Robotics clubs and school teams need a fast line following robot that is ready for competition. They buy it through dealers, as a kit or built, and repair it themselves. It runs on flat indoor boards, waits for the start barrier to lift, and starts and stops by a 38 kHz infrared remote.

Teams keep their two-cell 7.4 V packs (48 x 27 x 12.5 mm) and their Nano-format processor modules (43.2 x 17.8 mm, two rows of 15 pins, 15.24 mm apart). Their spare wheels fit a 12.7 mm hexagon and are 10 mm wide. The base must also accept the clamps of 12 mm motors: 3 mm holes 24, 32 and 40 mm to each side, 8.5, 8.5 and 9 mm before and behind the axle.

The maker is a small robot kit workshop that works mostly in sheet. It can pay for small moulds, for pieces up to 50 mm across, but not for a large one.

| Target | Value |
|---|---|
| Volume | 600 a year |
| Factory cost | 60 euros, to sell near 140 |
| Length x width x height | 175 x 140 x 50 mm at most |
| Mass with pack | 260 g at most |
| Driven wheels, unloaded at 12 V | 3000 rpm |
| Free rim speed on 7.4 V | 3.5 m/s or more |
| Acceleration from rest | 4 m/s² |
| Line | 15 to 20 mm wide, seen up to 30 mm to either side |
| Start barrier, 120 mm high | seen from 0.5 m |
| Steps at board joints | 0.5 mm |
| Hand pressing on the deck | 50 N |
| Sideways crash on a wheel | 50 N |
| Knock on the barrier sensor | 30 N |
| Wheel change at the track | 2 minutes, hand tools |

---

## What speed and grip ask of the wheels

At the 260 g limit, 4 m/s² takes 0.26 x 4 = 1.04 N, or 0.52 N at each of two driven wheels. A motor that turns 3000 rpm at 12 V turns about 1850 rpm on 7.4 V, so 3.5 m/s needs a wheel of just over 36 mm.

I choose 41 mm, which gives π x 0.041 x 1850 / 60 = 4.0 m/s. The extra diameter also buys ground clearance. The motors stand on a flat deck, and with 36 mm wheels the screw heads under it would clear the floor by 0.6 mm; with 41 mm they clear it by 3.1 mm.

Each wheel then needs 0.52 x 0.0205 = 0.011 N m.

## Steering by wheel speed, on two balls

A steered front axle would need a servo and linkage, which cost mass and response time. Two independently driven wheels steer by their speed difference and need neither.

The nose needs a support. One central ball would stand where the line sensors and their plugs belong, and would leave the nose corners unsupported. I use two 8 mm acetal balls, 95.4 mm apart and 123.5 mm ahead of the axle. The price is four floor contacts, so the robot wants a flat board.

The balls reach 3.5 mm lower under the deck than the tyres do, so the deck stands 1.6 degrees nose up.

## A motor that outpulls the tyre

Each wheel has a bought 16 mm gearmotor of 8.6 to 1, rated 3000 rpm at 12 V and 0.02 N m. Stalled, it gives 0.09 N m at 12 V and about 0.05 on the pack. Direct drive loses: 0.05 / 8.6 is about 0.006 N m, short of the 0.011 needed.

With the centre of mass an estimated 50 mm ahead of the axle, the wheels carry 60 % of 235 g, or 0.69 N each. At a friction of 1 the tyre slips at 0.69 x 0.0205 = 0.014 N m. Grip is the limit, so the tread is soft TPE of 30 Shore A.

The motors lie tail to tail on one axis, their cans 11 mm apart, which leaves room for the soldered wires. The axle stands 12 mm above the deck: 8 mm of gearbox radius, a 2 mm bracket foot, a 1.5 mm nut and 0.5 mm of air.

## One flat deck

A moulded chassis is beyond the tooling limit. Aluminium sheet of the same outline and thickness would weigh about 100 g against 44 g for acrylic, and bring the robot to about 290 g. Laser-cut 3 mm acrylic keeps both mass and cost down, and one cut makes every hole, including those for the 12 mm motors' clamps.

For the 50 N hand, 57.75 mm ahead of the axle, the moment near the first arrow window ahead of it is 23.4 N x 60.8 mm = 1420 N mm. The net width there is about 65 mm, so the stress is 1420 / (65 x 3² / 6) = 15 MPa. At the windows' corners, rounded to 0.8 mm, I estimate 33 to 40 MPa, against the 65 at which acrylic breaks. A 2 mm deck would multiply that by 2.25 and break.

## Taking a crash on the wheel

A sideways crash pushes the hub inward. A short boss on its back stops on the shaft's collar, so the set screw doesn't have to hold the blow and the flange stays 0.6 mm off the motor screws' heads.

The motor bracket is 2 mm steel, laser-cut, bent once and painted. A flat wall meets the shaft's end instead of the wheel, at axle height. With a lever of 11 mm, 50 N there gives 550 N mm. At the outer nut hole 11.8 mm of width remains, so the stress is about 70 MPa against a yield of 235. A blow at the tyre's top has a lever of 31.5 mm and gives 50 x 31.5 / (11.8 x 2² / 6) = 200 MPa. Sheet of 1.5 mm would reach about 350 there and bend.

An 8 mm screw from below would hit the gearbox, so the bracket is held by 6 mm ones. Its pressed nuts have 1.38 mm shanks, which give those screws 2.4 mm of thread.

## Wheels that come off at the track

A wheel pressed on the shaft would be cheaper, but it couldn't be changed in two minutes and wouldn't match the teams' spares. A turned aluminium hub carries the 12.7 mm hexagon. The wheel slides on, and a retaining ring keeps it; pliers take it off. The hub stays locked to the shaft's flat by an M3 set screw under the wheel.

The core is moulded in PP and the tread is moulded over its notched rib. At 41 mm the wheel is within the mould limit, and 1,200 a year can carry the two small tools. The caster cup is a third: it snaps into the deck and the ball snaps into it, without screws.

## Seeing the line and the barrier

The module has eight analogue inputs, so the bar is laid out for eight reflective sensors, which aren't in the model yet. At a pitch of 9.525 mm the outer ones stand 33.3 mm from the middle; six would reach only 23.8 and catch just the edge of a 15 mm line at 30 mm. A 15 mm line always covers at least one.

The row lies 127.7 mm ahead of the axle, which gives 32 ms of warning at 4 m/s. The bar hangs on 3 mm spacers under the nose. Its face is 4.9 mm above the floor, so sensors just under 2 mm tall look from about 3 mm.

For the barrier I buy an M18 infrared sensor with 800 mm of range. It is tilted 5 degrees up from the deck, 6.6 from the floor, to look away from the white board. At 0.5 m its axis is about 90 mm high, still on the barrier. It stands in a bent bracket of 2.5 mm clear acrylic. A 30 N knock gives about 530 N mm at the bracket's screw holes, or 28 MPa.

## Power, boards and leads

The carrier board stands on 6 mm standoffs between motors and pack, with the module plugged in on top. Two H-bridges pass brief peaks of up to 4 A and then hold 1.4 A, which still gives 0.09 x 1.4 / 3.2 = 0.039 N m, more than twice the grip. A slow 3 A fuse protects the red plug, and the board shuts down under 6.45 V to save the pack. The fuse and the converter that does this have still to be drawn.

The pack lies to the right of the middle on a 1.5 mm hook-and-loop pad, opposite the barrier sensor. Ten jumpers run from the carrier to the bar, folded once and tied. Motor and power wires end in screw terminals along the board's rear edge.

## Putting it together

1. Snap in the casters; screw on the line bar and plug in its jumpers.
2. Fit the barrier sensor's bracket, then the sensor between its two ring nuts.
3. Fit standoffs, carrier and module.
4. Build each drive aside and screw it on from below, into nuts pressed in its bracket.
5. Stick down the pad and pack, connect the leads and join the power plug last.

The screws carry dry nylon patches, because liquid locker crazes acrylic. A pin through the cup's roof pushes a ball out for cleaning.

## Against the brief

- **Volume and cost:** 600 a year suits sheet work and three small moulds. Cost not worked out; the acrylic deck, bought gearmotors and screwless casters serve it. A priced parts list has to be held against the 60 euros before release.
- **Size:** met, 155.5 x 124 x about 44 mm against 175 x 140 x 50. The shaft ends, 1.9 mm beyond the hubs, set the width.
- **Mass:** estimated at 235 g against 260: deck 44, gearmotors 50, pack 29, the rest about 112. That leaves 25 g for the undrawn parts; a built robot is to be weighed.
- **Wheel speed:** met by the motor's rating, 3000 rpm at 12 V.
- **Rim speed:** met, 4.0 m/s free on 7.4 V against 3.5; speed on the track will be lower.
- **Acceleration:** motor torque suffices; grip to be tested, as it needs a friction of about 0.7.
- **Line:** the layout reaches 33.3 mm to either side against 30; met only once the sensors are on the bar.
- **Barrier:** range and aim met on paper; to be tested on dark barriers.
- **Board joints:** the lowest fixed edge, the caster cup's, clears the floor by 1.7 mm. Crossing a step at speed is to be tested.
- **Hand on the deck:** 15 MPa across the deck; the window corners are to be tested.
- **Sideways crash:** bracket met, with 70 MPa at the axle and 200 MPa at the tyre's top, against a yield of 235. The stress in the acrylic deck at the drive screws is still to be worked out. The bush's hold in the bought gearbox is to be tested.
- **Sensor knock:** 28 MPa across the bracket's screw holes, against the 65 at which acrylic breaks, but not shown at the holes' edges, where the stress peaks. That peak must be worked out, and the bracket made thicker if it comes near 65; the holes' edges and the sensor's plastic barrel are to be tested.
- **Wheel change:** one ring to remove; time to be tested.
- **Remote:** met by a 38 kHz receiver on the carrier board.
- **Pack, module, spare wheels, 12 mm motor clamps:** met as drawn, with room for a pack of 48 x 27 x 12.5 mm, two 15-way sockets 15.24 mm apart, a 12.7 mm hexagon 10.1 mm long, and 3 mm holes 24, 32 and 40 mm to each side, 8.5, 8.5 and 9 mm before and behind the axle.

Two more weak spots remain. The low screw heads and small balls limit the robot to flat tracks. And it has no stop button of its own: a run is stopped by the remote, the module's small reset button or pulling the plug. This stays open: the deck needs a stop button, unless the buyer, who has yet to be asked, finds the remote enough.

design.py (build123d, millimetres) builds the pieces and their assembly, and ends with product, the parts list, where each made piece names the folder of its shop programs. Its other words: bodies: what moves as one, the first standing still; joins: how the copies of a body hold; joints: a tree, each at 0 in the pose drawn; couples: gears, screws, belts and cables; rolls: how it runs on the floor; cables: drawn only; order: each copy with the way it comes from, and how far; show: about six seconds of the product at work; along: threaded on before the wire is fixed; in_place: wound, tied or threaded where it sits; yearly: how many are made in a year; spec: the ratings, loads, sizes and flows of such a product; drives: what moves each axis. Part 1 of 2:

FILE: design.py
"""Cita fast line follower: two geared wheels, two ball casters, a line sensor bar and an obstacle sensor on one acrylic plate."""
import math

from build123d import *


# Places on the chassis are counted from the plate's top face under the axle; the nose is at -y and the robot's left at +x.

# Chassis plate
PLATE_T = 3
PLATE_CORNERS = [(19, 16.5, 4), (22, 21.5, 3), (45, 21.5, 9), (45, -22, 5), (59.5, -22, 9), (59.5, -40, 8), (37, -67.5, 50), (37, -99.5, 42),
                 (48, -115, 7), (60.5, -115, 5.5), (57, -129.5, 13), (44, -134, 30), (32, -134, 8), (27.5, -129.5, 4)]  # x, y, radius of the left half
M3_CLEAR, M2_CLEAR = 3.4, 2.4  # in laser-cut pieces
M3_DRILLED, M2_DRILLED = 3.2, 2.2  # in the circuit boards
SPARE_D = 3
SPARE_MOTOR_HOLES = [(24, 8.5), (32, 8.5), (40, 9)]  # for the clamps of 12 mm motors, before and behind the axle
SPARE_BOARD_HOLES = [(32, -21), (32, -47), (-19.5, -16), (-18.5, -61.5)]  # left empty
STRAP_SLOT_X, STRAP_SLOT_Y, STRAP_SLOT_L, STRAP_SLOT_W = 12.5, -77.5, 33, 3.4
CHEVRONS = [(5, 20, 10, 5, 19.5), (-60, 11, 6, 4.5, 12)]  # first y, width, side, radius of the point, pitch
CHEVRON_COUNT, CHEVRON_CORNER = 3, 0.8  # a sharp laser-cut corner starts a crack in acrylic, so they are rounded
RIBBON_SLOT_Y, RIBBON_SLOT_L, RIBBON_SLOT_W, RIBBON_SLOT_R = -120.2, 30, 5.5, 1

# Motor bracket
AXLE_H = 12
MOTOR_FACE_X = 42.5
BRACKET_T, BRACKET_R, BRACKET_W, BRACKET_FOOT, BRACKET_CORNER = 2, 1.5, 16, 22, 1.5
BRACKET_SCREWS_X = (27.5, 35)
SCALLOP_X, SCALLOP_R, SCALLOP_DEPTH = (24.5, 32, 38.5), 2.5, 1
CLINCH_SHANK, CLINCH_SHANK_L, CLINCH_D, CLINCH_H = 4.2, 1.38, 6.3, 1.5  # self-clinching nut M3, with the shank for sheet from 1.4
PILOT_CLEAR = 0.3

# Gearmotor, 16 mm: z runs out along the shaft from the gearbox's face
GEARBOX_D, GEARBOX_L, GEARBOX_PLATE, GEARBOX_WALL = 16, 12, 2, 0.5
GEARBOX_SCREW_X, GEARBOX_THREAD, PILLAR_D = 5, 4, 3.2  # two M2 in the face
PILOT_D, PILOT_L, BUSH_DEPTH = 5, 1.5, 4  # output bush
SHAFT_D, SHAFT_L, SHAFT_FLAT, SHAFT_FLAT_L = 3, 19.5, 2.5, 16
COLLAR_D, COLLAR_T = 4.2, 0.5  # on the shaft, against the bush
MODULE, PINION_TEETH, GEAR_TEETH, BACKLASH = 0.15, 14, 41, 0.02  # two like stages, 8.6 to 1
GEAR_CENTRES = MODULE * (PINION_TEETH + GEAR_TEETH) / 2
STAGE_RATIO = GEAR_TEETH / PINION_TEETH
FIRST_STAGE_Z, SECOND_STAGE_Z, GEAR_W, CLUSTER_PIN_D = -9.6, -7, 2, 1.2
CLUSTER_PIN_SEAT, PINION_BORE = 1.5, 1  # the pin's tip sits in the rear plate, and the pinion on a step of the rotor's shaft
RUNNING_PLAY = 0.04
CAN_D, CAN_FLATS, CAN_L, CAN_WALL, CAN_TURN = 15.5, 12, 25, 0.5, 30
CAN_END_Z = -GEARBOX_L - CAN_L
CAN_SEAM_Z, CAN_SEAM_W, CAN_SEAM_DEPTH, CRIMP_Y, CRIMP_W, CRIMP_L = 1.5, 0.3, 0.12, 3.2, 1.2, 0.6  # from the can's open end
CAP_L, CAP_BOSS_D, CAP_BOSS_L = 1, 5, 1
ROTOR_SHAFT_D, ROTOR_D, ROTOR_L, ROTOR_Z, ROTOR_BUSH_D, ROTOR_BUSH_L = 1.5, 9.8, 13, -29, 3.5, 1.5
ROTOR_TOOTH_W = 1.7
MAGNET_BORE, MAGNET_L, MAGNET_W = 10.4, 15, 9
COMMUTATOR_D, COMMUTATOR_L = 3, 3.5
TAG_Y, TAG_L, TAG_W, TAG_T = 5, 1.8, 1.6, 0.3
SOLDER_D, SOLDER_Z = 2, CAN_END_Z - CAP_L - TAG_L + 0.5

# Wheel: z runs outward from its middle plane
TRACK = 106
WHEEL_D, WHEEL_W, TYRE_EDGE = 41, 10, 1.2
CORE_D, RECESS_OUTER, RECESS_INNER, CORE_WEB = 31, 26, 19.5, 2.5
RIB_D, RIB_W, RIB_NOTCHES, RIB_NOTCH_W = 34, 2, 12, 3  # keys the tread
DRAFT, MOULD_FILLET = 1, 0.35
HEX_AF, HEX_PLAY = 12.7, 0.2  # half-inch hexagon drive
HUB_FLANGE_D, HUB_FLANGE_T, HUB_HEX_L, HUB_NOSE_D, HUB_NOSE_L, HUB_CHAMFER = 15.5, 1.3, 10.1, 12.6, 1, 0.3
RING_GROOVE_D, RING_GROOVE_W, RING_T = 11.9, 1, 0.9  # retaining ring 5100-50
RING_BACK, RING_LUG, RING_LUG_W, RING_GAP, RING_HOLE = 1.7, 3, 3, 1.6, 1.2
HUB_L = HUB_FLANGE_T + HUB_HEX_L + RING_GROOVE_W + HUB_NOSE_L
HUB_Z = TRACK / 2 - WHEEL_W / 2 - HUB_FLANGE_T - MOTOR_FACE_X  # the flange's back, from the gearbox's face
HUB_BOSS_D, HUB_BOSS_L = 5, HUB_Z - PILOT_L - RUNNING_PLAY - COLLAR_T  # stops on the shaft's collar, and keeps the flange off the motor screws
SET_SCREW_Z, SET_SCREW_L = HUB_FLANGE_T + WHEEL_W / 2, 5  # M3 on the shaft's flat

# Ball caster: z as on the chassis
CASTER_X, CASTER_Y = 47.7, -123.5
CUP_D, CUP_PLAY, CUP_TOP, CUP_WALL = 12.2, 0.2, 5.3, 0.8
CUP_HOLE = CUP_D + CUP_PLAY
CUP_FLANGE_D, CUP_FLANGE_T = 13.6, 1
BARB_H, BARB_Z, BARB_LAND, BARB_RAMP, BARB_ANGLE = 0.35, 0.2, 0.3, 4.2, 20  # two snap over the plate's top face
CUP_WINDOW_W = 9.6  # inside the plate, under each barb: it frees the tube from its floor, so that it springs oval
SOCKET_D, SOCKET_BORE, SOCKET_RIM_Z = 9.8, 8.2, -10.2
SOCKET_MOUTH, LIP_Z, LIP_LAND, LIP_RAMP, LIP_ANGLE = 7.7, -9.5, 0.2, 0.7, 30  # two lips keep the ball; the socket springs oval to pass it
SEAT_T, SEAT_ANGLE, PUSH_HOLE = 1.2, 45, 2  # domed seat of the ball, and a hole to push it out for cleaning
BALL_D, BALL_Z = 8, -8
SEAT_Z = BALL_Z - (SOCKET_BORE - BALL_D) / 2  # the centre of the seat's sphere

# Carrier board: x and y from its middle, z from its top face
CARRIER_Y, CARRIER_L, CARRIER_W, CARRIER_R, CARRIER_T = -38, 60, 37, 9, 1.6
CARRIER_HOLES = [(x, y) for x in (-25, 25) for y in (-8.25, 8.25)]
STANDOFF_L, STANDOFF_AF = 6, 5.5  # the lower screw grips 3 of the brass, the upper one 2.4, a nut's height
CARRIER_TOP = STANDOFF_L + CARRIER_T
PITCH, PIN, PIN_OUT, PIN_TAIL, PIN_HOLE = 2.54, 0.64, 6, 3, 1  # 0.1 inch headers
SOCKET_H, SOCKET_DEPTH, CONTACT_GAP = 8.5, 6.5, 0.56  # the contact springs stand closer than a pin is thick
HEADER_Y, HEADER_PINS = -14.5, 19
RADIO_X, RADIO_PINS = 25, 4
RECEIVER_X, RECEIVER_L, RECEIVER_W, RECEIVER_BODY, RECEIVER_H, RECEIVER_LENS = -25, 6.95, 6, 3.9, 5.6, 4  # TSOP348, on its back, its legs toward the module
RECEIVER_LENS_X, RECEIVER_LEG_Z, RECEIVER_LEG, RECEIVER_BEND, RECEIVER_REACH = -0.6, 1.3, 0.5, 0.3, 2  # the legs leave the case's end and are bent down
RECEIVER_HOLES_X = RECEIVER_X + RECEIVER_L / 2 + RECEIVER_REACH
TERMINAL_Y, MOTOR_TERMINAL_X, TERMINAL_TAIL, TERMINAL_FLOOR = 14.2, 18, 3.8, 1.2
BRIDGE_X, BRIDGE_Y, BRIDGE_SHIFT = 9.7, 13.8, 1.2  # the motor drivers, between the terminals
BRIDGE_W, BRIDGE_L, BRIDGE_H, BRIDGE_SPAN, BRIDGE_LEG_W, BRIDGE_LEG_T = 3.9, 4.9, 1.6, 6, 0.4, 0.2  # HSOP-8
POWER_TERMINAL = dict(pitch=5, depth=7.6, height=10, pin=1, hole=1.3, screw=3.6)
POLE_GROOVE_W, POLE_GROOVE_DEPTH = 0.5, 0.8  # across the power terminal's top
MOTOR_TERMINAL = dict(pitch=3.5, depth=6.6, height=8.6, pin=0.8, hole=1.1, screw=2.6)

# Nano module: x and y from its middle, z from its underside
NANO_L, NANO_W, NANO_T, NANO_PINS, NANO_ROW_Y, NANO_HOLE = 43.2, 17.8, 1.4, 15, 7.62, 1.6
NANO_Z = CARRIER_TOP + SOCKET_H + PITCH
ICSP_X = 19
USB_X, USB_L, USB_W, USB_H, USB_WALL = -23.2, 9, 7.6, 3.9, 0.35  # mini-B
USB_SLIT, USB_PINS, USB_PIN_PITCH, USB_LIP = 0.35, 5, 0.8, 0.5
USB_SPRINGS = [(1, 2.1, 3.6, 1.6), (1, -2.1, 3.6, 1.6), (5.4, 0, -2, 1.8), (6.2, 0, 1.4, 2)]  # tongues in its top: tip from the mouth, y, length and width over the slit
CHIP_X, CHIP_W, CHIP_H, CHIP_LEGS, CHIP_LEG_PITCH = -6, 7, 1.1, 8, 0.8
RESET_X, RESET_L, RESET_W, RESET_H = 4, 3.5, 6, 1.7
NANO_RESISTOR_X, NANO_LAMP_X, NANO_LAMP_PITCH = 8.6, 11.9, 2

# Line sensor bar: its parts face the floor; x and y from the middle between its screws
BAR_Y, BAR_L, BAR_W, BAR_T, BAR_BACK, BAR_R = -120, 75, 12.7, 1.2, 2.5, 0.5
BAR_SCREW_X = 35
BAR_SPACER_D, BAR_SPACER_BORE, BAR_SPACER_L = 5, 2.7, 3
BAR_TOP = -PLATE_T - BAR_SPACER_L
BAR_HEADER_X, BAR_HEADER_Y, BAR_HEADER_PINS, BAR_FREE_PIN = -3.3, -1, 11, 2
LINE_SENSORS, LINE_SENSOR_PITCH, LINE_SENSOR_Y = 8, 9.525, -7.7
BAR_SPARE_X, BAR_PAD_Y, BAR_PAD_ROWS = (-16.3, -20.7), 1.2, [(-27.7, 4), (29.5, 2)]  # empty screw holes, and rows of empty pads (middle, count), seen from the floor
BAR_PAIR_X, BAR_PAIR_Y = -19.5, -6.3  # two more empty pads, one behind the other
JUMPER_W, JUMPER_L, JUMPER_WIRE = 2.5, 12, 1.2

# Obstacle sensor and its bracket: z runs forward along the barrel from the bracket's back
STAND_X, STAND_Y, STAND_SCREW_X = 20.5, -104.5, 7
STAND_T, STAND_R, STAND_W, STAND_HEEL, STAND_TOE = 2.5, 2.5, 25, 6, 4.8
STAND_RISE, STAND_LEAN, STAND_HOLE, STAND_CROWN, STAND_CORNER = 13.6, 5, 18.4, 13, 8.5
BARREL_D, BARREL_BORE, BARREL_BACK, BARREL_FRONT, BARREL_PITCH, BARREL_GROOVE = 18, 15, -30, 13, 1, 0.08  # M18 x 1
WINDOW_D, WINDOW_L, WINDOW_RECESS_D, WINDOW_RECESS, LENS_D, LENS_X, LENS_TURN = 16.5, 3.2, 13.8, 1.8, 7, 3, 60
BACK_CAP_D, BACK_CAP_L, GLAND_D, GLAND_L, GLAND_DROP = 17.4, 1.5, 5.5, 12, 4.8
RING_NUT_D, RING_NUT_KNURL_L, RING_NUT_AF, RING_NUT_L, RING_NUT_RIBS = 24.5, 4.5, 22, 8, 60

# Battery and leads
BATTERY_X, BATTERY_Y, BATTERY_W, BATTERY_L, BATTERY_H, BATTERY_R = -21, -87.5, 27, 48, 12.5, 3.2
SLEEVE_T, CELL_L, END_PAD_W, END_PAD_H = 0.4, 43, 19, 8
PAD_X, PAD_W, PAD_L, PAD_T, PAD_R = -23.5, 16, 38, 1.5, 2  # thin hook-and-loop tape under the pack
TAPE_Y, TAPE_W, TAPE_T = -85, 12, 0.15
POWER_WIRE, MOTOR_WIRE, BALANCE_WIRE = 1.8, 1.4, 1.4
POWER_PLUG_AT, POWER_PLUG_RISE, POWER_PLUG_ROLL = (-23.5, -8, 21.2), 22, 35
RCY_L, RCY_W, RCY_H, RCY_PLUG_L, RCY_PLUG_W, RCY_PLUG_H, RCY_PLUG_IN, RCY_GRIP = 16.5, 7, 4, 5.5, 5.6, 2.8, 8, 0.05  # JST RCY
RCY_TAIL_W, RCY_WAIST_X, RCY_WAIST_L, RCY_KEY_W, RCY_KEY_L, RCY_KEY_DEPTH = 6.2, 8.5, 1.5, 2, 2.2, 0.3
BALANCE_PLUG_AT, BALANCE_PLUG_WAY, BALANCE_PLUG_ROW = (-39.5, -109.5, 15), (-0.3, -0.9, 0.3), (0.7, 0, 0.7)
XH_L, XH_W, XH_H, XH_PITCH = 7.8, 9.8, 4.2, 2.5  # JST XH, three ways
TIE_AT, TIE_SPAN, TIE_HIGH, TIE_R, TIE_W, TIE_T, TIE_HEAD, TIE_STUB = (0.8, -96.5, 17), 13.6, 6.6, 2.3, 2.5, 1, 4, 0.8

# The chassis pivots on the axle until the caster balls stand on the floor.
BALL_DROP = AXLE_H - BALL_Z
NOSE_UP = math.degrees(math.atan2(BALL_DROP, -CASTER_Y) - math.asin((WHEEL_D - BALL_D) / 2 / math.hypot(BALL_DROP, CASTER_Y)))
CHASSIS = Location((0, 0, WHEEL_D / 2), (-NOSE_UP, 0, 0)) * Location((0, 0, -AXLE_H))
SIDES = (CHASSIS, CHASSIS * Location((0, 0, 0), (0, 0, 180)))  # the right drive is the left one turned round
MOTORS = [side * Location(Plane((MOTOR_FACE_X, 0, AXLE_H), (0, 1, 0), (1, 0, 0))) for side in SIDES]
CANS = [motor * Location((0, 0, 0), (0, 0, CAN_TURN)) for motor in MOTORS]
WHEELS = [motor * Location((0, 0, TRACK / 2 - MOTOR_FACE_X)) for motor in MOTORS]
HUBS = [motor * Location((0, 0, HUB_Z)) for motor in MOTORS]
CASTERS = [CHASSIS * Location((x, CASTER_Y, 0)) for x in (CASTER_X, -CASTER_X)]
CARRIER = CHASSIS * Location((0, CARRIER_Y, CARRIER_TOP))
TERMINALS = [CARRIER * Location((x, TERMINAL_Y, 0)) for x in (MOTOR_TERMINAL_X, -MOTOR_TERMINAL_X, 0)]
BRIDGES = [CARRIER * Location((s * BRIDGE_X, BRIDGE_Y + s * BRIDGE_SHIFT, 0), (0, 0, 90 - 90 * s)) for s in (1, -1)]
NANO = CHASSIS * Location((0, CARRIER_Y, NANO_Z))
BAR_HEADER = CHASSIS * Location((BAR_HEADER_X, BAR_Y + BAR_HEADER_Y, BAR_TOP))
STAND = CHASSIS * Location((STAND_X, STAND_Y, 0))
UPRIGHT = Location((0, -STAND_TOE, STAND_T + STAND_R), (90 - STAND_LEAN, 0, 0)) * Location((0, STAND_RISE, STAND_R))
SENSOR = STAND * UPRIGHT
BATTERY = CHASSIS * Location((BATTERY_X, BATTERY_Y, PAD_T + BATTERY_H / 2))
POWER_PLUG = CHASSIS * Location(POWER_PLUG_AT, (0, -POWER_PLUG_RISE, 0)) * Location((0, 0, 0), (POWER_PLUG_ROLL, 0, 0))
BALANCE_PLUG = CHASSIS * Location(Plane(BALANCE_PLUG_AT, Vector(BALANCE_PLUG_ROW).cross(Vector(BALANCE_PLUG_WAY)).cross(Vector(BALANCE_PLUG_WAY)) * -1, BALANCE_PLUG_WAY))

UP = (Align.CENTER, Align.CENTER, Align.MIN)
DOWN = (Align.CENTER, Align.CENTER, Align.MAX)
FLIP = (180, 0, 0)


def row(count, pitch=PITCH):
    """Places of a row that is centred on 0."""
    return [(n - (count - 1) / 2) * pitch for n in range(count)]


def rounded_outline(corners):
    """A sketch through corners (x, y, radius)."""
    with BuildSketch() as outline:
        with BuildLine():
            Polyline(*[(x, y) for x, y, r in corners], close=True)
        make_face()
        for x, y, r in corners:
            if r:
                fillet(outline.vertices().sort_by_distance((x, y, 0))[0], r)
    return outline.sketch


def chevron_outline(width, side, radius):
    """A window that points forward at 45 degrees, from its two rear corners at y = 0."""
    half, r = width / 2, CHEVRON_CORNER
    return rounded_outline([(-half, 0.5, r), (-half, -side, r), (0, -side - half, radius), (half, -side, r), (half, 0.5, r), (0, 0.5 - half, radius)])


def gear_outline(teeth, turn):
    """Involute teeth of 20 degrees; the first tooth points along turn."""
    pitch_r = MODULE * teeth / 2
    base, root, tip = pitch_r * math.cos(math.radians(20)), pitch_r - 1.25 * MODULE, pitch_r + MODULE
    involute = lambda r: math.tan(math.acos(min(base / r, 1))) - math.acos(min(base / r, 1))
    half = lambda r: (math.pi * MODULE / 2 - BACKLASH) / 2 / pitch_r + involute(pitch_r) - involute(r)
    spot = lambda n, side, r: Vector(r, 0).rotate(Axis.Z, turn + 360 * n / teeth + side * math.degrees(half(r)))
    with BuildSketch() as outline:
        with BuildLine():
            for n in range(teeth):
                ThreePointArc(spot(n, -1, root), spot(n, -1, pitch_r), spot(n, -1, tip))
                Line(spot(n, -1, tip), spot(n, 1, tip))
                ThreePointArc(spot(n, 1, tip), spot(n, 1, pitch_r), spot(n, 1, root))
                Line(spot(n, 1, root), spot(n + 1, -1, root))
        make_face()
    return outline.sketch


def can_outline(inset=0):
    with BuildSketch() as outline:
        Circle(CAN_D / 2 - inset)
        Rectangle(CAN_FLATS - 2 * inset, CAN_D, mode=Mode.INTERSECT)
    return outline.sketch


# ---------------------------------------------------------------- chassis

def make_chassis_plate():
    with BuildPart() as plate:
        extrude(rounded_outline(PLATE_CORNERS + [(-x, y, r) for x, y, r in reversed(PLATE_CORNERS)]), amount=PLATE_T, dir=(0, 0, 1))
        with BuildSketch():
            for first, width, side, radius, pitch in CHEVRONS:
                with Locations(*[(0, first - n * pitch) for n in range(CHEVRON_COUNT)]):
                    add(chevron_outline(width, side, radius))
            with Locations((STRAP_SLOT_X, STRAP_SLOT_Y), (-STRAP_SLOT_X, STRAP_SLOT_Y)):
                SlotOverall(STRAP_SLOT_L, STRAP_SLOT_W, rotation=90)
            with Locations((BAR_HEADER_X, RIBBON_SLOT_Y)):
                RectangleRounded(RIBBON_SLOT_L, RIBBON_SLOT_W, RIBBON_SLOT_R)
            with Locations(*[(x, CARRIER_Y + y) for x, y in CARRIER_HOLES], *SPARE_BOARD_HOLES):
                Circle(M3_CLEAR / 2)
            for s in (1, -1):
                with Locations(*[(s * x, 0) for x in BRACKET_SCREWS_X], *[(s * STAND_X + x, STAND_Y) for x in row(2, 2 * STAND_SCREW_X)]):
                    Circle(M3_CLEAR / 2)
                with Locations(*[(s * x, way * y) for x, y in SPARE_MOTOR_HOLES for way in (1, -1)]):
                    Circle(SPARE_D / 2)
                with Locations((s * BAR_SCREW_X, BAR_Y)):
                    Circle(M2_CLEAR / 2)
                with Locations((s * CASTER_X, CASTER_Y)):
                    Circle(CUP_HOLE / 2)
        extrude(amount=PLATE_T, mode=Mode.SUBTRACT)
    return plate.part


def bracket_foot_outline(length):
    """The foot from its inner end, for so long; x = 0 at the gearbox's face."""
    with BuildSketch() as foot:
        with Locations((-BRACKET_FOOT, 0)):
            Rectangle(length, BRACKET_W, align=(Align.MIN, Align.CENTER))
        fillet(foot.vertices().group_by(Axis.X)[0], BRACKET_CORNER)
        with Locations(*[(x - MOTOR_FACE_X, s * (BRACKET_W / 2 + SCALLOP_R - SCALLOP_DEPTH)) for x in SCALLOP_X for s in (1, -1)]):
            Circle(SCALLOP_R, mode=Mode.SUBTRACT)
        with Locations(*[(x - MOTOR_FACE_X, 0) for x in BRACKET_SCREWS_X]):
            Circle(CLINCH_SHANK / 2, mode=Mode.SUBTRACT)
    return foot.sketch


def bracket_upright_outline():
    """The upright above its bend, about the axle."""
    with BuildSketch() as upright:
        Circle(BRACKET_W / 2)
        Rectangle(BRACKET_W, AXLE_H - BRACKET_T - BRACKET_R, align=(Align.CENTER, Align.MAX))
        Circle((PILOT_D + PILOT_CLEAR) / 2, mode=Mode.SUBTRACT)
        with GridLocations(2 * GEARBOX_SCREW_X, 1, 2, 1):
            Circle(M2_CLEAR / 2, mode=Mode.SUBTRACT)
    return upright.sketch


def make_motor_bracket():
    with BuildPart() as bracket:
        extrude(bracket_foot_outline(BRACKET_FOOT - BRACKET_R), amount=BRACKET_T)
        with BuildSketch(Plane.XY.offset(BRACKET_T + BRACKET_R)):
            Rectangle(BRACKET_T, BRACKET_W, align=(Align.MIN, Align.CENTER))
        revolve(axis=Axis((-BRACKET_R, 0, BRACKET_T + BRACKET_R), (0, 1, 0)), revolution_arc=90)
        with BuildSketch(Plane((0, 0, AXLE_H), (0, 1, 0), (1, 0, 0))):
            add(bracket_upright_outline())
        extrude(amount=BRACKET_T)
    return bracket.part


def cup_catches(section, angle):
    """A section (radius, z), swept through an angle at +x and at -x."""
    with BuildPart() as sectors:
        for turn in (0, 180):
            with BuildSketch(Plane.XZ.rotated((0, 0, turn - angle / 2))):
                Polygon(*section, align=None)
            revolve(revolution_arc=angle)
    return sectors.part


def cup_bore_radius(z):
    return CUP_D / 2 - CUP_WALL - math.tan(math.radians(DRAFT)) * (CUP_TOP - z)


def make_caster_cup():
    r, socket, mouth, hole = CUP_D / 2, SOCKET_BORE / 2, SOCKET_MOUTH / 2, PUSH_HOLE / 2
    lean, shoulder, dome = math.tan(math.radians(DRAFT)), -PLATE_T - CUP_FLANGE_T, socket + SEAT_T
    roof = SEAT_Z + socket * math.cos(math.radians(SEAT_ANGLE))
    floor = roof + SEAT_T
    seat_top, seat_edge = (hole, SEAT_Z + math.sqrt(socket**2 - hole**2)), (socket * math.sin(math.radians(SEAT_ANGLE)), roof)
    dome_top, dome_foot = (hole, SEAT_Z + math.sqrt(dome**2 - hole**2)), (math.sqrt(dome**2 - (floor - SEAT_Z) ** 2), floor)
    floor_corner, ledge = (socket, floor), (socket + 0.1, -PLATE_T)
    neck, roof_corner = (SOCKET_D / 2 + lean * (shoulder - SOCKET_RIM_Z), shoulder), (socket - lean * (roof - BALL_Z), roof)
    with BuildPart() as cup:
        with BuildSketch(Plane.XZ) as section:
            with BuildLine():
                Polyline(dome_foot, floor_corner, ledge, (cup_bore_radius(-PLATE_T), -PLATE_T), (cup_bore_radius(CUP_TOP), CUP_TOP), (r - 0.3, CUP_TOP),
                         (r - lean * CUP_TOP, CUP_TOP - 0.4), (r, 0), (r, -PLATE_T), (CUP_FLANGE_D / 2, -PLATE_T), (CUP_FLANGE_D / 2, shoulder),
                         neck, (SOCKET_D / 2, SOCKET_RIM_Z + 0.5), (SOCKET_D / 2 - 0.3, SOCKET_RIM_Z), (socket + lean * (BALL_Z - SOCKET_RIM_Z), SOCKET_RIM_Z), roof_corner, seat_edge)
                RadiusArc(seat_edge, seat_top, -socket)
                Line(seat_top, dome_top)
                RadiusArc(dome_top, dome_foot, dome)
            make_face()
            fillet([section.vertices().sort_by_distance((*corner, 0))[0] for corner in (dome_foot, floor_corner, neck, roof_corner)], MOULD_FILLET)
        revolve()
        with BuildPart(mode=Mode.SUBTRACT):  # the windows, to both sides of the seat
            with BuildSketch(Plane.YZ):
                with Locations((0, BARB_Z)):
                    RectangleRounded(CUP_WINDOW_W, PLATE_T + BARB_Z, MOULD_FILLET, align=(Align.CENTER, Align.MAX))
            extrude(amount=CUP_FLANGE_D / 2, both=True)
            Cylinder(socket, 2 * CUP_TOP, mode=Mode.SUBTRACT)
        add(cup_catches([(r - 0.3, BARB_Z), (r + BARB_H, BARB_Z), (r + BARB_H, BARB_Z + BARB_LAND), (r - 0.1, BARB_Z + BARB_LAND + BARB_RAMP), (r - 0.3, BARB_Z + BARB_LAND + BARB_RAMP)], BARB_ANGLE))
        add(cup_catches([(socket + 0.2, SOCKET_RIM_Z), (socket + 0.2, LIP_Z + LIP_RAMP), (socket + 0.1, LIP_Z + LIP_RAMP), (mouth, LIP_Z), (mouth, LIP_Z - LIP_LAND), (socket, SOCKET_RIM_Z)], LIP_ANGLE))
    return cup.part


def make_caster_ball():
    with BuildPart() as ball:
        Sphere(BALL_D / 2)
    return ball.part


# ---------------------------------------------------------------- wheel

def make_hub():
    with BuildPart() as hub:
        Cylinder(HUB_FLANGE_D / 2, HUB_FLANGE_T, align=UP)
        chamfer(hub.edges().sort_by(Axis.Z)[0], HUB_CHAMFER)
        Cylinder(HUB_BOSS_D / 2, HUB_BOSS_L, align=DOWN)
        with BuildSketch(Plane.XY.offset(HUB_FLANGE_T)):
            RegularPolygon(HEX_AF / 2, 6, major_radius=False)
        extrude(amount=HUB_HEX_L)
        with Locations((0, 0, HUB_FLANGE_T + HUB_HEX_L)):
            Cylinder(RING_GROOVE_D / 2, RING_GROOVE_W, align=UP)
        with Locations((0, 0, HUB_L)):
            Cylinder(HUB_NOSE_D / 2, HUB_NOSE_L, align=DOWN)
        Hole(SHAFT_D / 2)
        chamfer(hub.edges().group_by(Axis.Z)[0] + hub.edges().group_by(Axis.Z)[-1], HUB_CHAMFER)
        with BuildSketch(Plane.XZ):  # lead-in on the hexagon's corners
            top = HUB_FLANGE_T + HUB_HEX_L
            Polygon((HEX_AF / 2 + 0.3, top), (HUB_FLANGE_D / 2, top), (HUB_FLANGE_D / 2, top - (HUB_FLANGE_D - HEX_AF) / 2 + 0.3), align=None)
        revolve(mode=Mode.SUBTRACT)
        with Locations(Location((0, 0, SET_SCREW_Z), (-90, 0, 0))):
            Cylinder(1.5, HEX_AF, align=UP, mode=Mode.SUBTRACT)  # M3
    return hub.part


def core_rim():
    """All of the core that the tread lies on: a drum with draft to both sides, and the notched rib."""
    root = CORE_D / 2 + math.tan(math.radians(DRAFT)) * (WHEEL_W - RIB_W) / 2
    half = [(0, WHEEL_W / 2, 0), (CORE_D / 2, WHEEL_W / 2, 0), (root, RIB_W / 2, MOULD_FILLET), (RIB_D / 2, RIB_W / 2, 0)]
    with BuildPart() as rim:
        with BuildSketch(Plane.XZ):
            add(rounded_outline([(x, -z, r) for x, z, r in half] + half[::-1]))
        revolve()
        with BuildSketch():
            with PolarLocations(RIB_D / 2, RIB_NOTCHES, start_angle=180 / RIB_NOTCHES):
                RectangleRounded(RIB_D - CORE_D - 1, RIB_NOTCH_W, MOULD_FILLET)
        extrude(amount=RIB_W, both=True, mode=Mode.SUBTRACT)
    return rim.part


def make_wheel_core():
    lean = math.tan(math.radians(DRAFT)) * (WHEEL_W - CORE_WEB) / 2
    with BuildPart() as core:
        add(core_rim())
        with BuildSketch(Plane.XZ) as recess:
            Polygon((RECESS_INNER / 2, WHEEL_W / 2), (RECESS_INNER / 2 + lean, CORE_WEB / 2), (RECESS_OUTER / 2 - lean, CORE_WEB / 2), (RECESS_OUTER / 2, WHEEL_W / 2), align=None)
            fillet(recess.vertices().group_by(Axis.Y)[0], 1)
            mirror(about=Plane.XZ)
        revolve(mode=Mode.SUBTRACT)
        for s in (1, -1):  # the hexagon opens to both faces, and ends in a lead-in
            for height, wider in ((0, 0), (WHEEL_W / 2 - 0.4, 0.05), (WHEEL_W / 2, 0.3)):
                with BuildSketch(Plane.XY.offset(s * height)):
                    RegularPolygon((HEX_AF + HEX_PLAY) / 2 + wider, 6, major_radius=False)
            loft(ruled=True, mode=Mode.SUBTRACT)
    return core.part


def tyre_envelope():
    with BuildPart() as envelope:
        Cylinder(WHEEL_D / 2, WHEEL_W)
        fillet(envelope.edges().filter_by(GeomType.CIRCLE), TYRE_EDGE)
    return envelope.part


def make_tyre():
    with BuildPart() as tyre:
        add(tyre_envelope())
        add(core_rim(), mode=Mode.SUBTRACT)
    return tyre.part


def make_retaining_ring():
    inner, across = RING_GROOVE_D / 2, (RING_GAP + RING_LUG_W) / 2
    with BuildPart() as ring:
        with BuildSketch() as flat:
            with Locations((0, 0.2 * RING_BACK)):
                Circle(inner + 0.8 * RING_BACK)
            with Locations((0, -0.6 * inner)):
                Rectangle(RING_GAP + 2 * RING_LUG_W, inner + RING_LUG, align=(Align.CENTER, Align.MAX))
            Circle(inner + RING_LUG, mode=Mode.INTERSECT)
            Circle(inner, mode=Mode.SUBTRACT)
            Rectangle(RING_GAP, 2 * inner, align=(Align.CENTER, Align.MAX), mode=Mode.SUBTRACT)
            fillet(flat.vertices(), 0.3)
            with Locations(*[(x, -math.sqrt((inner + RING_LUG / 2) ** 2 - across**2)) for x in (across, -across)]):
                Circle(RING_HOLE / 2, mode=Mode.SUBTRACT)
        extrude(amount=RING_T)
    return ring.part


# ---------------------------------------------------------------- gearmotor (bought

def make_gearbox_front():
    inside = GEARBOX_L - GEARBOX_PLATE
    with BuildPart() as front:
        Cylinder(GEARBOX_D / 2, GEARBOX_PLATE, align=DOWN)
        chamfer(front.edges().filter_by(GeomType.CIRCLE), 0.25)
        with GridLocations(2 * GEARBOX_SCREW_X, 1, 2, 1):
            Cylinder(PILLAR_D / 2, inside, align=DOWN)
            Hole(1, GEARBOX_THREAD)  # M2
        with Locations((0, GEAR_CENTRES)):
            Cylinder(CLUSTER_PIN_D / 2, inside + CLUSTER_PIN_SEAT, align=DOWN)
            Cylinder(CLUSTER_PIN_D, -SECOND_STAGE_Z - GEAR_W - 0.3, align=DOWN)
        Hole(PILOT_D / 2)
    return front.part


def make_gearbox_sleeve():
    with BuildPart() as sleeve:
        with BuildSketch(Plane.XY.offset(-GEARBOX_PLATE)):
            Circle(GEARBOX_D / 2)
            Circle(GEARBOX_D / 2 - GEARBOX_WALL, mode=Mode.SUBTRACT)
        extrude(amount=2 * GEARBOX_PLATE - GEARBOX_L)
    return sleeve.part


def make_gearbox_back():
    with BuildPart() as back:
        with Locations((0, 0, -GEARBOX_L)):
            Cylinder(GEARBOX_D / 2, GEARBOX_PLATE, align=UP)
        chamfer(back.edges().filter_by(GeomType.CIRCLE), 0.25)
        Hole(CAP_BOSS_D / 2)
        with Locations((0, GEAR_CENTRES, GEARBOX_PLATE - GEARBOX_L)):
            Hole(CLUSTER_PIN_D / 2, CLUSTER_PIN_SEAT)
    return back.part


def make_output_bush():
    with BuildPart() as bush:
        with Locations((0, 0, PILOT_L)):
            Cylinder(PILOT_D / 2, PILOT_L + BUSH_DEPTH, align=DOWN)
        chamfer(bush.edges().sort_by(Axis.Z)[-1], 0.3)
        Hole((SHAFT_D + RUNNING_PLAY) / 2)
    return bush.part


def make_output_shaft():
    with BuildPart() as shaft:
        with Locations((0, 0, SECOND_STAGE_Z)):
            Cylinder(SHAFT_D / 2, SHAFT_L - SECOND_STAGE_Z, align=UP)
        chamfer(shaft.edges().sort_by(Axis.Z)[-1], 0.3)
        with Locations((0, 0, PILOT_L + RUNNING_PLAY)):
            Cylinder(COLLAR_D / 2, COLLAR_T, align=UP)
        with Locations((0, SHAFT_FLAT - SHAFT_D / 2, SHAFT_L)):
            Box(SHAFT_D, SHAFT_D, SHAFT_FLAT_L, align=(Align.CENTER, Align.MIN, Align.MAX), mode=Mode.SUBTRACT)
    return shaft.part


def make_output_gear():
    with BuildPart() as gear:
        with BuildSketch(Plane.XY.offset(SECOND_STAGE_Z)):
            add(gear_outline(GEAR_TEETH, 90 + 180 / GEAR_TEETH))
        extrude(amount=GEAR_W)
        with Locations((0, 0, SECOND_STAGE_Z)):
            Cylinder(SHAFT_D / 2 + 0.6, -SECOND_STAGE_Z - BUSH_DEPTH - RUNNING_PLAY, align=UP)
        Hole(SHAFT_D / 2, GEARBOX_L)
    return gear.part


def make_cluster_gear():
    with BuildPart() as cluster:
        with BuildSketch(Plane.XY.offset(FIRST_STAGE_Z)):
            add(gear_outline(GEAR_TEETH, 270 + 180 / GEAR_TEETH))
        extrude(amount=GEAR_W)
        with BuildSketch(Plane.XY.offset(FIRST_STAGE_Z + GEAR_W)):
            add(gear_outline(PINION_TEETH, 270))
        extrude(amount=SECOND_STAGE_Z - FIRST_STAGE_Z + 0.2)
        with Locations((0, 0, FIRST_STAGE_Z)):
            Cylinder(CLUSTER_PIN_D, 0.3, align=DOWN)
        Hole((CLUSTER_PIN_D + RUNNING_PLAY) / 2, GEARBOX_L)
    return cluster.part


def make_motor_pinion():
    with BuildPart() as pinion:
        with BuildSketch(Plane.XY.offset(FIRST_STAGE_Z)):
            add(gear_outline(PINION_TEETH, 90))
            Circle(PINION_BORE / 2, mode=Mode.SUBTRACT)
        extrude(amount=GEAR_W)
    return pinion.part


def make_motor_can():
    with BuildPart() as can:
        with BuildSketch(Plane.XY.offset(CAN_END_Z)):
            add(can_outline())
        extrude(amount=CAN_L)
        fillet(can.edges().filter_by(Axis.Z).filter_by(lambda e: abs(e.center().Y) > 1), 1)
        chamfer(can.faces().sort_by(Axis.Z)[-1].edges(), 0.3)
        with BuildSketch(Plane.XY.offset(CAN_END_Z)):
            add(can_outline(CAN_WALL))
        extrude(amount=CAN_L - CAN_WALL, mode=Mode.SUBTRACT)
        with Locations((0, 0, -GEARBOX_L)):
            Cylinder(CAP_BOSS_D / 2, ROTOR_BUSH_L - CAN_WALL, align=UP)
            Hole(ROTOR_BUSH_D / 2, ROTOR_BUSH_L)
        with Locations(*[(0, y, -GEARBOX_L - 2.5) for y in row(2, CAN_D)]):  # lanced stops for the magnets
            Box(3, 4 * CAN_WALL, 1, mode=Mode.SUBTRACT)
        with BuildSketch(Plane.XY.offset(CAN_END_Z + CAN_SEAM_Z)):  # the mark of the end cap's seat
            Circle(CAN_D)
            add(can_outline(CAN_SEAM_DEPTH), mode=Mode.SUBTRACT)
        extrude(amount=CAN_SEAM_W, mode=Mode.SUBTRACT)
        with Locations((0, 0, CAN_END_Z)):  # notches where the rim is crimped over the cap
            with GridLocations(CAN_FLATS, 2 * CRIMP_Y, 2, 2):
                Box(CAN_WALL, CRIMP_W, CRIMP_L, align=UP, mode=Mode.SUBTRACT)
    return can.part


def make_motor_magnet():
    with BuildPart() as magnet:
        with BuildSketch(Plane.XY.offset(ROTOR_Z - (MAGNET_L - ROTOR_L) / 2)):
            Circle(CAN_D / 2 - CAN_WALL)
            Circle(MAGNET_BORE / 2, mode=Mode.SUBTRACT)
            Rectangle(MAGNET_W, CAN_D, align=(Align.CENTER, Align.MIN), mode=Mode.INTERSECT)
        extrude(amount=MAGNET_L)
    return magnet.part


def make_motor_brush():
    """Solder tag with its bead, and the leaf that lies on the commutator."""
    with BuildPart() as brush:
        with Locations((0, TAG_Y, CAN_END_Z - CAP_L - TAG_L)):
            Box(TAG_W, TAG_T, TAG_L + CAP_L + COMMUTATOR_L, align=UP)
        with Locations((0, TAG_Y, SOLDER_Z)):
            Sphere(SOLDER_D / 2)
        with BuildSketch(Plane.XY.offset(CAN_END_Z + COMMUTATOR_L)):
            with Locations((0, TAG_Y)):
                Rectangle(COMMUTATOR_D / 2 + TAG_T, TAG_T, align=(Align.MIN, Align.CENTER))
            with Locations((COMMUTATOR_D / 2, -1)):
                Rectangle(TAG_T, TAG_Y + 1, align=(Align.MIN, Align.MIN))
        extrude(amount=-TAG_W)
    return brush.part


def make_motor_cap():
    with BuildPart() as cap:
        with BuildSketch(Plane.XY.offset(CAN_END_Z)):
            add(can_outline(0.2))
        extrude(amount=-CAP_L)
        with BuildSketch(Plane.XY.offset(CAN_END_Z)):
            add(can_outline(CAN_WALL))
        extrude(amount=CAP_L)
        with Locations((0, 0, CAN_END_Z - CAP_L)):
            Cylinder(CAP_BOSS_D / 2, CAP_BOSS_L, align=DOWN)
        with Locations((0, 0, CAN_END_Z + CAP_L)):
            Hole(ROTOR_BUSH_D / 2, ROTOR_BUSH_L)
            Hole(ROTOR_SHAFT_D / 2 + 0.2, 2 * CAP_L + CAP_BOSS_L / 2)
            with GridLocations(1, 2 * TAG_Y, 1, 2):
                Box(TAG_W, TAG_T, 2 * CAP_L, align=DOWN, mode=Mode.SUBTRACT)
    return cap.part


def make_rotor_bush():
    with BuildPart() as bush:
        Cylinder(ROTOR_BUSH_D / 2, ROTOR_BUSH_L, align=DOWN)
        Hole((ROTOR_SHAFT_D + RUNNING_PLAY) / 2)
    return bush.part


def make_motor_rotor():
    """Shaft and the three-pole stack of laminations."""
    with BuildPart() as rotor:
        with BuildSketch(Plane.XY.offset(ROTOR_Z)):
            Circle(ROTOR_D / 2)
            Circle(ROTOR_D / 2 - 0.8, mode=Mode.SUBTRACT)
            with PolarLocations(ROTOR_D / 2, 3, start_angle=60):
                Rectangle(3, 1.5, mode=Mode.SUBTRACT)
            with PolarLocations(0, 3):
                Rectangle(ROTOR_D / 2 - 0.4, ROTOR_TOOTH_W, align=(Align.MIN, Align.CENTER))
            Circle(ROTOR_SHAFT_D)
        extrude(amount=ROTOR_L)
        with Locations((0, 0, CAN_END_Z - CAP_L)):
            Cylinder(ROTOR_SHAFT_D / 2, FIRST_STAGE_Z - CAN_END_Z + CAP_L, align=UP)
        with Locations((0, 0, FIRST_STAGE_Z)):
            Cylinder(PINION_BORE / 2, GEAR_W, align=UP)
        with Locations((0, 0, ROTOR_Z + ROTOR_L)):  # spacer up to the front bush
            Cylinder(ROTOR_SHAFT_D / 2 + 0.4, -GEARBOX_L - CAN_WALL - ROTOR_Z - ROTOR_L - 0.1, align=UP)
    return rotor.part


def make_rotor_winding():
    """Three coils in delta, each 115 turns of 0.13 wire, and the commutator."""
    with BuildPart() as winding:
        for turn in (0, 120, 240):
            with BuildSketch(Plane.YZ.rotated((0, 0, turn)).offset(ROTOR_SHAFT_D + 0.1)):
                with Locations((0, ROTOR_Z + ROTOR_L / 2)):
                    RectangleRounded(4.2, ROTOR_L + 3, 1.8)
                    Rectangle(ROTOR_TOOTH_W, ROTOR_L, mode=Mode.SUBTRACT)
            extrude(amount=1.9)
        with BuildSketch(Plane.XY.offset(CAN_END_Z + CAP_L + 0.1)):
            Circle(COMMUTATOR_D / 2)
            Circle(ROTOR_SHAFT_D / 2, mode=Mode.SUBTRACT)
        extrude(amount=COMMUTATOR_L)
        with Locations((0, 0, CAN_END_Z + CAP_L + COMMUTATOR_L)):
            with PolarLocations(COMMUTATOR_D / 2 - 0.3, 3):
                Box(1, 0.6, ROTOR_Z - CAN_END_Z - CAP_L - COMMUTATOR_L - 1, align=(Align.MIN, Align.CENTER, Align.MIN))
    return winding.part


# ---------------------------------------------------------------- boards and what is soldered to them

def nano_pin_places():
    return [(x, y) for y in (NANO_ROW_Y, -NANO_ROW_Y) for x in row(NANO_PINS)]


def icsp_pin_places():
    return [(ICSP_X + x, y) for x in row(2) for y in row(3)]


def make_carrier_board():
    with BuildPart() as board:
        with BuildSketch():
            RectangleRounded(CARRIER_L, CARRIER_W, CARRIER_R)
            with Locations(*CARRIER_HOLES):
                Circle(M3_DRILLED / 2, mode=Mode.SUBTRACT)
            with Locations(*nano_pin_places(), *[(x, HEADER_Y) for x in row(HEADER_PINS)], *[(RADIO_X, y) for y in row(RADIO_PINS)], *[(RECEIVER_HOLES_X, y) for y in row(3)]):
                Circle(PIN_HOLE / 2, mode=Mode.SUBTRACT)
            for middle, size in ((0, POWER_TERMINAL), (MOTOR_TERMINAL_X, MOTOR_TERMINAL), (-MOTOR_TERMINAL_X, MOTOR_TERMINAL)):
                with Locations(*[(middle + x, TERMINAL_Y) for x in row(2, size["pitch"])]):
                    Circle(size["hole"] / 2, mode=Mode.SUBTRACT)
        extrude(amount=CARRIER_T)
    return board.part


def bar_output_pads():
    """A second, empty pad behind each output's pin."""
    return [(x - BAR_HEADER_X, BAR_PAD_Y) for x in row(BAR_HEADER_PINS)[:LINE_SENSORS]]


def bar_spare_pads():
    return [(middle + x, BAR_PAD_Y) for middle, count in BAR_PAD_ROWS for x in row(count)] + [(BAR_PAIR_X, BAR_PAIR_Y + y) for y in row(2)]


def make_sensor_bar():
    """Drawn with its sensors up, so that x is mirrored against the chassis."""
    with BuildPart() as bar:
        with BuildSketch():
            with Locations((0, BAR_BACK - BAR_W / 2)):
                RectangleRounded(BAR_L, BAR_W, BAR_R)
            with Locations(*[(x, 0) for x in (*row(2, 2 * BAR_SCREW_X), *BAR_SPARE_X)]):
                Circle(M2_DRILLED / 2, mode=Mode.SUBTRACT)
            with Locations(*[(x - BAR_HEADER_X, BAR_HEADER_Y) for x in row(BAR_HEADER_PINS)], *bar_output_pads(), *bar_spare_pads()):
                Circle(PIN_HOLE / 2, mode=Mode.SUBTRACT)
        extrude(amount=BAR_T)
    return bar.part


def header_bar(places):
    with BuildPart() as bar:
        with BuildSketch():
            with Locations(*places):
                Rectangle(PITCH, PITCH - 0.7)
                Rectangle(PITCH - 0.7, PITCH)
                Rectangle(PIN, PIN, mode=Mode.SUBTRACT)
        extrude(amount=PITCH)
    return bar.part


def header_pins(places):
    with BuildPart() as pins:
        with Locations(*[(x, y, -PIN_TAIL) for x, y in places]):
            Box(PIN, PIN, PIN_TAIL + PITCH + PIN_OUT, align=UP)
    return pins.part


def make_carrier_header_bar():
    return header_bar([(x, 0) for x in row(HEADER_PINS)])


def make_sensor_header_bar():
    return header_bar([(x, 0) for x in row(BAR_HEADER_PINS)])


def make_header_pin():
    return header_pins([(0, 0)])


def socket_strip(ways):
    with BuildPart() as strip:
        Box(ways * PITCH, JUMPER_W, SOCKET_H, align=UP)
        with Locations((0, 0, SOCKET_H)):
            with GridLocations(PITCH, 1, ways, 1):
                Box(CONTACT_GAP, CONTACT_GAP, SOCKET_DEPTH, align=DOWN, mode=Mode.SUBTRACT)
                Box(2 * PIN, 2 * PIN, PIN, align=DOWN, mode=Mode.SUBTRACT)
    return strip.part


def solder_tails(ways):
    with BuildPart() as tails:
        with GridLocations(PITCH, 1, ways, 1):
            Box(PIN, PIN, PIN_TAIL, align=DOWN)
    return tails.part


def make_module_socket():
    return socket_strip(NANO_PINS)


def make_module_socket_tails():
    return solder_tails(NANO_PINS)


def make_radio_socket():
    return socket_strip(RADIO_PINS)


def make_radio_socket_tails():
    return solder_tails(RADIO_PINS)


def make_remote_receiver():
    with BuildPart() as receiver:
        Box(RECEIVER_L, RECEIVER_W, RECEIVER_BODY, align=UP)
        chamfer(receiver.faces().sort_by(Axis.Z)[-1].edges(), 0.4)
        with Locations((RECEIVER_LENS_X, 0, RECEIVER_H - RECEIVER_LENS / 2)):
            Sphere(RECEIVER_LENS / 2)
    return receiver.part


def make_receiver_leg():
    """About its hole in the board; the case lies toward -x."""
    half = RECEIVER_LEG / 2
    with BuildPart() as leg:
        with BuildSketch(Plane.XZ):
            add(rounded_outline([(-RECEIVER_REACH, RECEIVER_LEG_Z - half, 0), (-half, RECEIVER_LEG_Z - half, RECEIVER_BEND), (-half, -PIN_TAIL, 0), (half, -PIN_TAIL, 0),
                                 (half, RECEIVER_LEG_Z + half, RECEIVER_BEND + RECEIVER_LEG), (-RECEIVER_REACH, RECEIVER_LEG_Z + half, 0)]))
        extrude(amount=PIN / 2, both=True)
    return leg.part

def make_motor_driver():
    """The chip with its eight gull-wing legs."""
    root, tip, t, high = BRIDGE_W / 2, BRIDGE_SPAN / 2, BRIDGE_LEG_T, BRIDGE_H / 2
    with BuildPart() as driver:
        Box(BRIDGE_W, BRIDGE_L, BRIDGE_H, align=UP)
        chamfer(driver.faces().sort_by(Axis.Z)[-1].edges(), t)
        for y in row(4, PITCH / 2):
            with BuildSketch(Plane.XZ.offset(y)):
                Polygon((root, high), (root + t, high), (root + t, 0), (tip, 0), (tip, t), (root + 2 * t, t), (root + 2 * t, high + t), (root, high + t), align=None)
        extrude(amount=BRIDGE_LEG_W / 2, both=True)
        mirror(about=Plane.YZ)
    return driver.part


def terminal_housing(pitch, depth, height, pin, hole, screw):
    """Two poles; the wires enter from +y."""
    waist = 0.62 * height
    with BuildPart() as housing:
        with BuildSketch(Plane.YZ):
            Polygon((-depth / 2, 0), (depth / 2, 0), (depth / 2, waist), (screw / 2 + 0.5, height), (-screw / 2 - 0.5, height), (-depth / 2, waist), align=None)
        extrude(amount=pitch, both=True)
        with GridLocations(pitch, 1, 2, 1):
            with Locations((0, -screw / 2, TERMINAL_FLOOR)):
                Box(screw + 0.2, depth, waist - TERMINAL_FLOOR, align=(Align.CENTER, Align.MIN, Align.MIN), mode=Mode.SUBTRACT)
            with Locations((0, 0, height)):
                Hole(screw / 2 + 0.1, height - TERMINAL_FLOOR - 1)
            Hole(pin / 2, TERMINAL_FLOOR)
    return housing.part


def terminal_clamp(pitch, depth, height, pin, hole, screw):
    """One pole's cage with its solder pin and slotted screw."""
    waist = 0.62 * height
    with BuildPart() as clamp:
        with Locations((0, 0, TERMINAL_FLOOR)):
            Box(screw + 0.2, screw, waist - TERMINAL_FLOOR, align=UP)
            Cylinder(pin / 2, TERMINAL_FLOOR + TERMINAL_TAIL, align=DOWN)
        with Locations((0, -screw / 2 + 0.4, TERMINAL_FLOOR + 0.5)):
            Box(screw - 0.6, screw, screw - 0.4, align=(Align.CENTER, Align.MIN, Align.MIN), mode=Mode.SUBTRACT)
        with Locations((0, 0, waist)):
            Cylinder(screw / 2, height - waist - 1.5, align=UP)
        with Locations((0, 0, height - 1.5)):
            Box(screw, 0.5, 1.2, mode=Mode.SUBTRACT)
    return clamp.part


def make_power_terminal():
    with BuildPart() as housing:
        add(terminal_housing(**POWER_TERMINAL))
        with Locations((0, 0, POWER_TERMINAL["height"])):
            Box(POLE_GROOVE_W, POWER_TERMINAL["depth"], POLE_GROOVE_DEPTH, align=DOWN, mode=Mode.SUBTRACT)
    return housing.part


def make_power_terminal_clamp():
    return terminal_clamp(**POWER_TERMINAL)


def make_motor_terminal():
    return terminal_housing(**MOTOR_TERMINAL)


def make_motor_terminal_clamp():
    return terminal_clamp(**MOTOR_TERMINAL)


def make_jumper_housing():
    with BuildPart() as housing:
        Box(JUMPER_W, JUMPER_W, JUMPER_L, align=UP)
        chamfer(housing.edges().filter_by(Axis.Z), 0.15)
        Box(CONTACT_GAP, CONTACT_GAP, PIN_OUT + 0.5, align=UP, mode=Mode.SUBTRACT)
        Box(2 * PIN, 2 * PIN, PIN, align=UP, mode=Mode.SUBTRACT)
        with Locations((0, 0, JUMPER_L)):
            Box(1.7, 1.7, 2, align=DOWN, mode=Mode.SUBTRACT)
        with Locations((0, -JUMPER_W / 2, PIN_OUT + 1)):  # window of the contact's latch
            Box(1.3, 0.9, 2.2, mode=Mode.SUBTRACT)
    return housing.part


# ---------------------------------------------------------------- Nano module (bought)

def make_nano_board():
    with BuildPart() as board:
        with BuildSketch():
            Rectangle(NANO_L, NANO_W)
            with Locations(*nano_pin_places(), *icsp_pin_places()):
                Rectangle(PIN, PIN, mode=Mode.SUBTRACT)
            with GridLocations((NANO_PINS + 1) * PITCH, 2 * NANO_ROW_Y, 2, 2):
                Circle(NANO_HOLE / 2, mode=Mode.SUBTRACT)
        extrude(amount=NANO_T)
    return board.part


def make_nano_header_bars():
    with BuildPart() as bars:
        with Locations((0, 0, -PITCH)):
            add(header_bar(nano_pin_places()))
        with Locations((0, 0, NANO_T)):
            add(header_bar(icsp_pin_places()))
    return bars.part


def make_nano_pins():
    with BuildPart() as pins:
        with Locations(Location((0, 0, 0), FLIP)):
            add(header_pins(nano_pin_places()))
        with Locations((0, 0, NANO_T)):
            add(header_pins(icsp_pin_places()))
            with Locations(*nano_pin_places()):
                Cone(0.9, 0.5, 0.9, align=UP)  # solder
    return pins.part


def make_nano_chips():
    """Processor and resistors above; USB bridge and regulator below."""
    with BuildPart() as chips:
        with Locations((CHIP_X, 0, NANO_T)):
            Box(CHIP_W, CHIP_W, CHIP_H, rotation=(0, 0, 45), align=UP)
        chamfer(chips.faces().sort_by(Axis.Z)[-1].edges(), 0.2)
        with Locations(*[(NANO_RESISTOR_X, y, NANO_T) for y in row(4, NANO_LAMP_PITCH)]):
            Box(1.6, 0.9, 0.5, align=UP)
        with Locations((CHIP_X, 0, 0)):
            Box(10, 4, 1.5, align=DOWN)
        with Locations((NANO_LAMP_X, 0, 0)):
            Box(3.5, 6.5, 1.6, align=DOWN)
    return chips.part


def make_nano_metal():
    """USB socket, the processor's legs, the resonator's lid and the reset switch's frame."""
    with BuildPart() as metal:
        with BuildSketch(Plane.YZ.offset(USB_X)) as mouth:
            Polygon(*[(s * y, NANO_T + z) for s in (1, -1) for y, z in ((USB_W / 2 - 0.6, 0), (USB_W / 2 - 0.6, 1.2), (USB_W / 2, 2), (USB_W / 2, USB_H))[::s]], align=None)
        extrude(amount=USB_L)
        extrude(offset(mouth.sketch, -USB_WALL, kind=Kind.INTERSECTION, mode=Mode.PRIVATE), amount=USB_L - 3, dir=(1, 0, 0), mode=Mode.SUBTRACT)
        with Locations((USB_X + 1, 0, NANO_T + 2.4)):
            Box(USB_L - 3, USB_W - 2.5, 0.9, align=(Align.MIN, Align.CENTER, Align.CENTER))
        with BuildSketch(Plane.XY.offset(NANO_T + USB_H)):
            for tip, y, length, width in USB_SPRINGS:
                with Locations((USB_X + tip + length / 2, y)):
                    Rectangle(abs(length), width)
                    with Locations((math.copysign(USB_SLIT, length), 0)):
                        Rectangle(abs(length), width - 2 * USB_SLIT, mode=Mode.SUBTRACT)
            tip, _, length, width = USB_SPRINGS[-1]
            with Locations(*[(USB_X + tip + length - USB_SLIT / 2, y) for y in row(2, 2 * width - USB_SLIT)]):  # the rear tongue's shoulders
                Rectangle(USB_SLIT, width)
        extrude(amount=-USB_WALL - 0.05, mode=Mode.SUBTRACT)
        with Locations(*[(USB_X, y, NANO_T + USB_H - 1) for y in row(2, USB_W + USB_LIP)]):  # flared lips
            Box(1, USB_LIP, 1.2, align=(Align.MIN, Align.CENTER, Align.CENTER))
        with Locations(*[(USB_X + USB_L, y, NANO_T) for y in row(USB_PINS, USB_PIN_PITCH)]):
            Box(1, 0.35, 0.3, align=(Align.MIN, Align.CENTER, Align.MIN))
        with Locations(*[(USB_X + x, 0, NANO_T) for x in (3, 8)]):
            Box(1.6, USB_W + 2.4, 0.3, align=UP)
        with Locations((CHIP_X, 0, NANO_T)):
            with PolarLocations(CHIP_W / 2 + 0.5, 4, start_angle=45):
                with GridLocations(1, CHIP_LEG_PITCH, 1, CHIP_LEGS):
                    Box(1, 0.35, 0.6, align=UP)
        with Locations((CHIP_X + 5, 4.2, NANO_T)):
            Box(3.2, 1.3, 0.9, rotation=(0, 0, -45), align=UP)
        with Locations((RESET_X, 0, NANO_T)):
            Box(RESET_L, RESET_W, RESET_H, align=UP)
            Box(0.8, RESET_W + 3, 0.3, align=UP)
    return metal.part


def make_nano_lamps():
    """Four lamps and the reset button."""
    with BuildPart() as lamps:
        with Locations(*[(NANO_LAMP_X, y, NANO_T) for y in row(4, NANO_LAMP_PITCH)]):
            Box(2, 1.2, 0.8, align=UP)
        with Locations((RESET_X, 0, NANO_T + RESET_H)):
            Box(RESET_L - 2, RESET_W - 3, 0.8, align=UP)
    return lamps.part


# ---------------------------------------------------------------- obstacle sensor

def stand_foot_outline():
    with BuildSketch() as foot:
        with Locations((0, STAND_HEEL)):
            Rectangle(STAND_W, STAND_HEEL + STAND_TOE, align=(Align.CENTER, Align.MAX))
        fillet(foot.vertices().group_by(Axis.Y)[-1], 1)
        with GridLocations(2 * STAND_SCREW_X, 1, 2, 1):
            Circle(M3_CLEAR / 2, mode=Mode.SUBTRACT)
    return foot.sketch


def stand_upright_outline():
    with BuildSketch() as upright:
        with Locations((0, STAND_CROWN)):
            Rectangle(STAND_W, STAND_CROWN + STAND_RISE, align=(Align.CENTER, Align.MAX))
        fillet(upright.vertices().group_by(Axis.Y)[-1], STAND_CORNER)
        Circle(STAND_HOLE / 2, mode=Mode.SUBTRACT)
    return upright.sketch


def make_sensor_bracket():
    with BuildPart() as bracket:
        extrude(stand_foot_outline(), amount=STAND_T)
        with BuildSketch(Plane.XZ.offset(STAND_TOE)):
            Rectangle(STAND_W, STAND_T, align=(Align.CENTER, Align.MIN))
        revolve(axis=Axis((0, -STAND_TOE, STAND_T + STAND_R), (-1, 0, 0)), revolution_arc=90 + STAND_LEAN)
        with BuildSketch(Plane(UPRIGHT)):
            add(stand_upright_outline())
        extrude(amount=STAND_T)
    return bracket.part


def make_sensor_barrel():
    r = BARREL_D / 2
    with BuildPart() as barrel:
        with BuildSketch(Plane.XZ):
            with Locations((BARREL_BORE / 2, BARREL_BACK)):
                Rectangle(r - BARREL_BORE / 2, BARREL_FRONT - BARREL_BACK, align=(Align.MIN, Align.MIN))
            with Locations(*[(r, BARREL_BACK + n * BARREL_PITCH) for n in range(round((BARREL_FRONT - BARREL_BACK) / BARREL_PITCH) + 1)]):
                Polygon((0, -0.4), (0, 0.4), (-BARREL_GROOVE, 0.1), (-BARREL_GROOVE, -0.1), align=None, mode=Mode.SUBTRACT)
        revolve()
    return barrel.part


def make_sensor_window():
    floor = BARREL_FRONT + WINDOW_L - WINDOW_RECESS
    with BuildPart() as window:
        with Locations((0, 0, BARREL_FRONT)):
            Cylinder(WINDOW_D / 2, WINDOW_L, align=UP)
            Cylinder(BARREL_BORE / 2, 1, align=DOWN)
        with Locations((0, 0, floor)):
            Cylinder(WINDOW_RECESS_D / 2, WINDOW_RECESS, align=UP, mode=Mode.SUBTRACT)
        chamfer(window.edges().group_by(Axis.Z)[-1], 0.25)
        with BuildPart() as lenses:  # emitter and receiver
            with Locations((0, 0, floor + 1.5 - 0.7 * LENS_D)):
                with PolarLocations(LENS_X, 2, start_angle=LENS_TURN):
                    Sphere(0.7 * LENS_D, rotation=(90, 0, 0))
            split(bisect_by=Plane.XY.offset(floor))
    return window.part
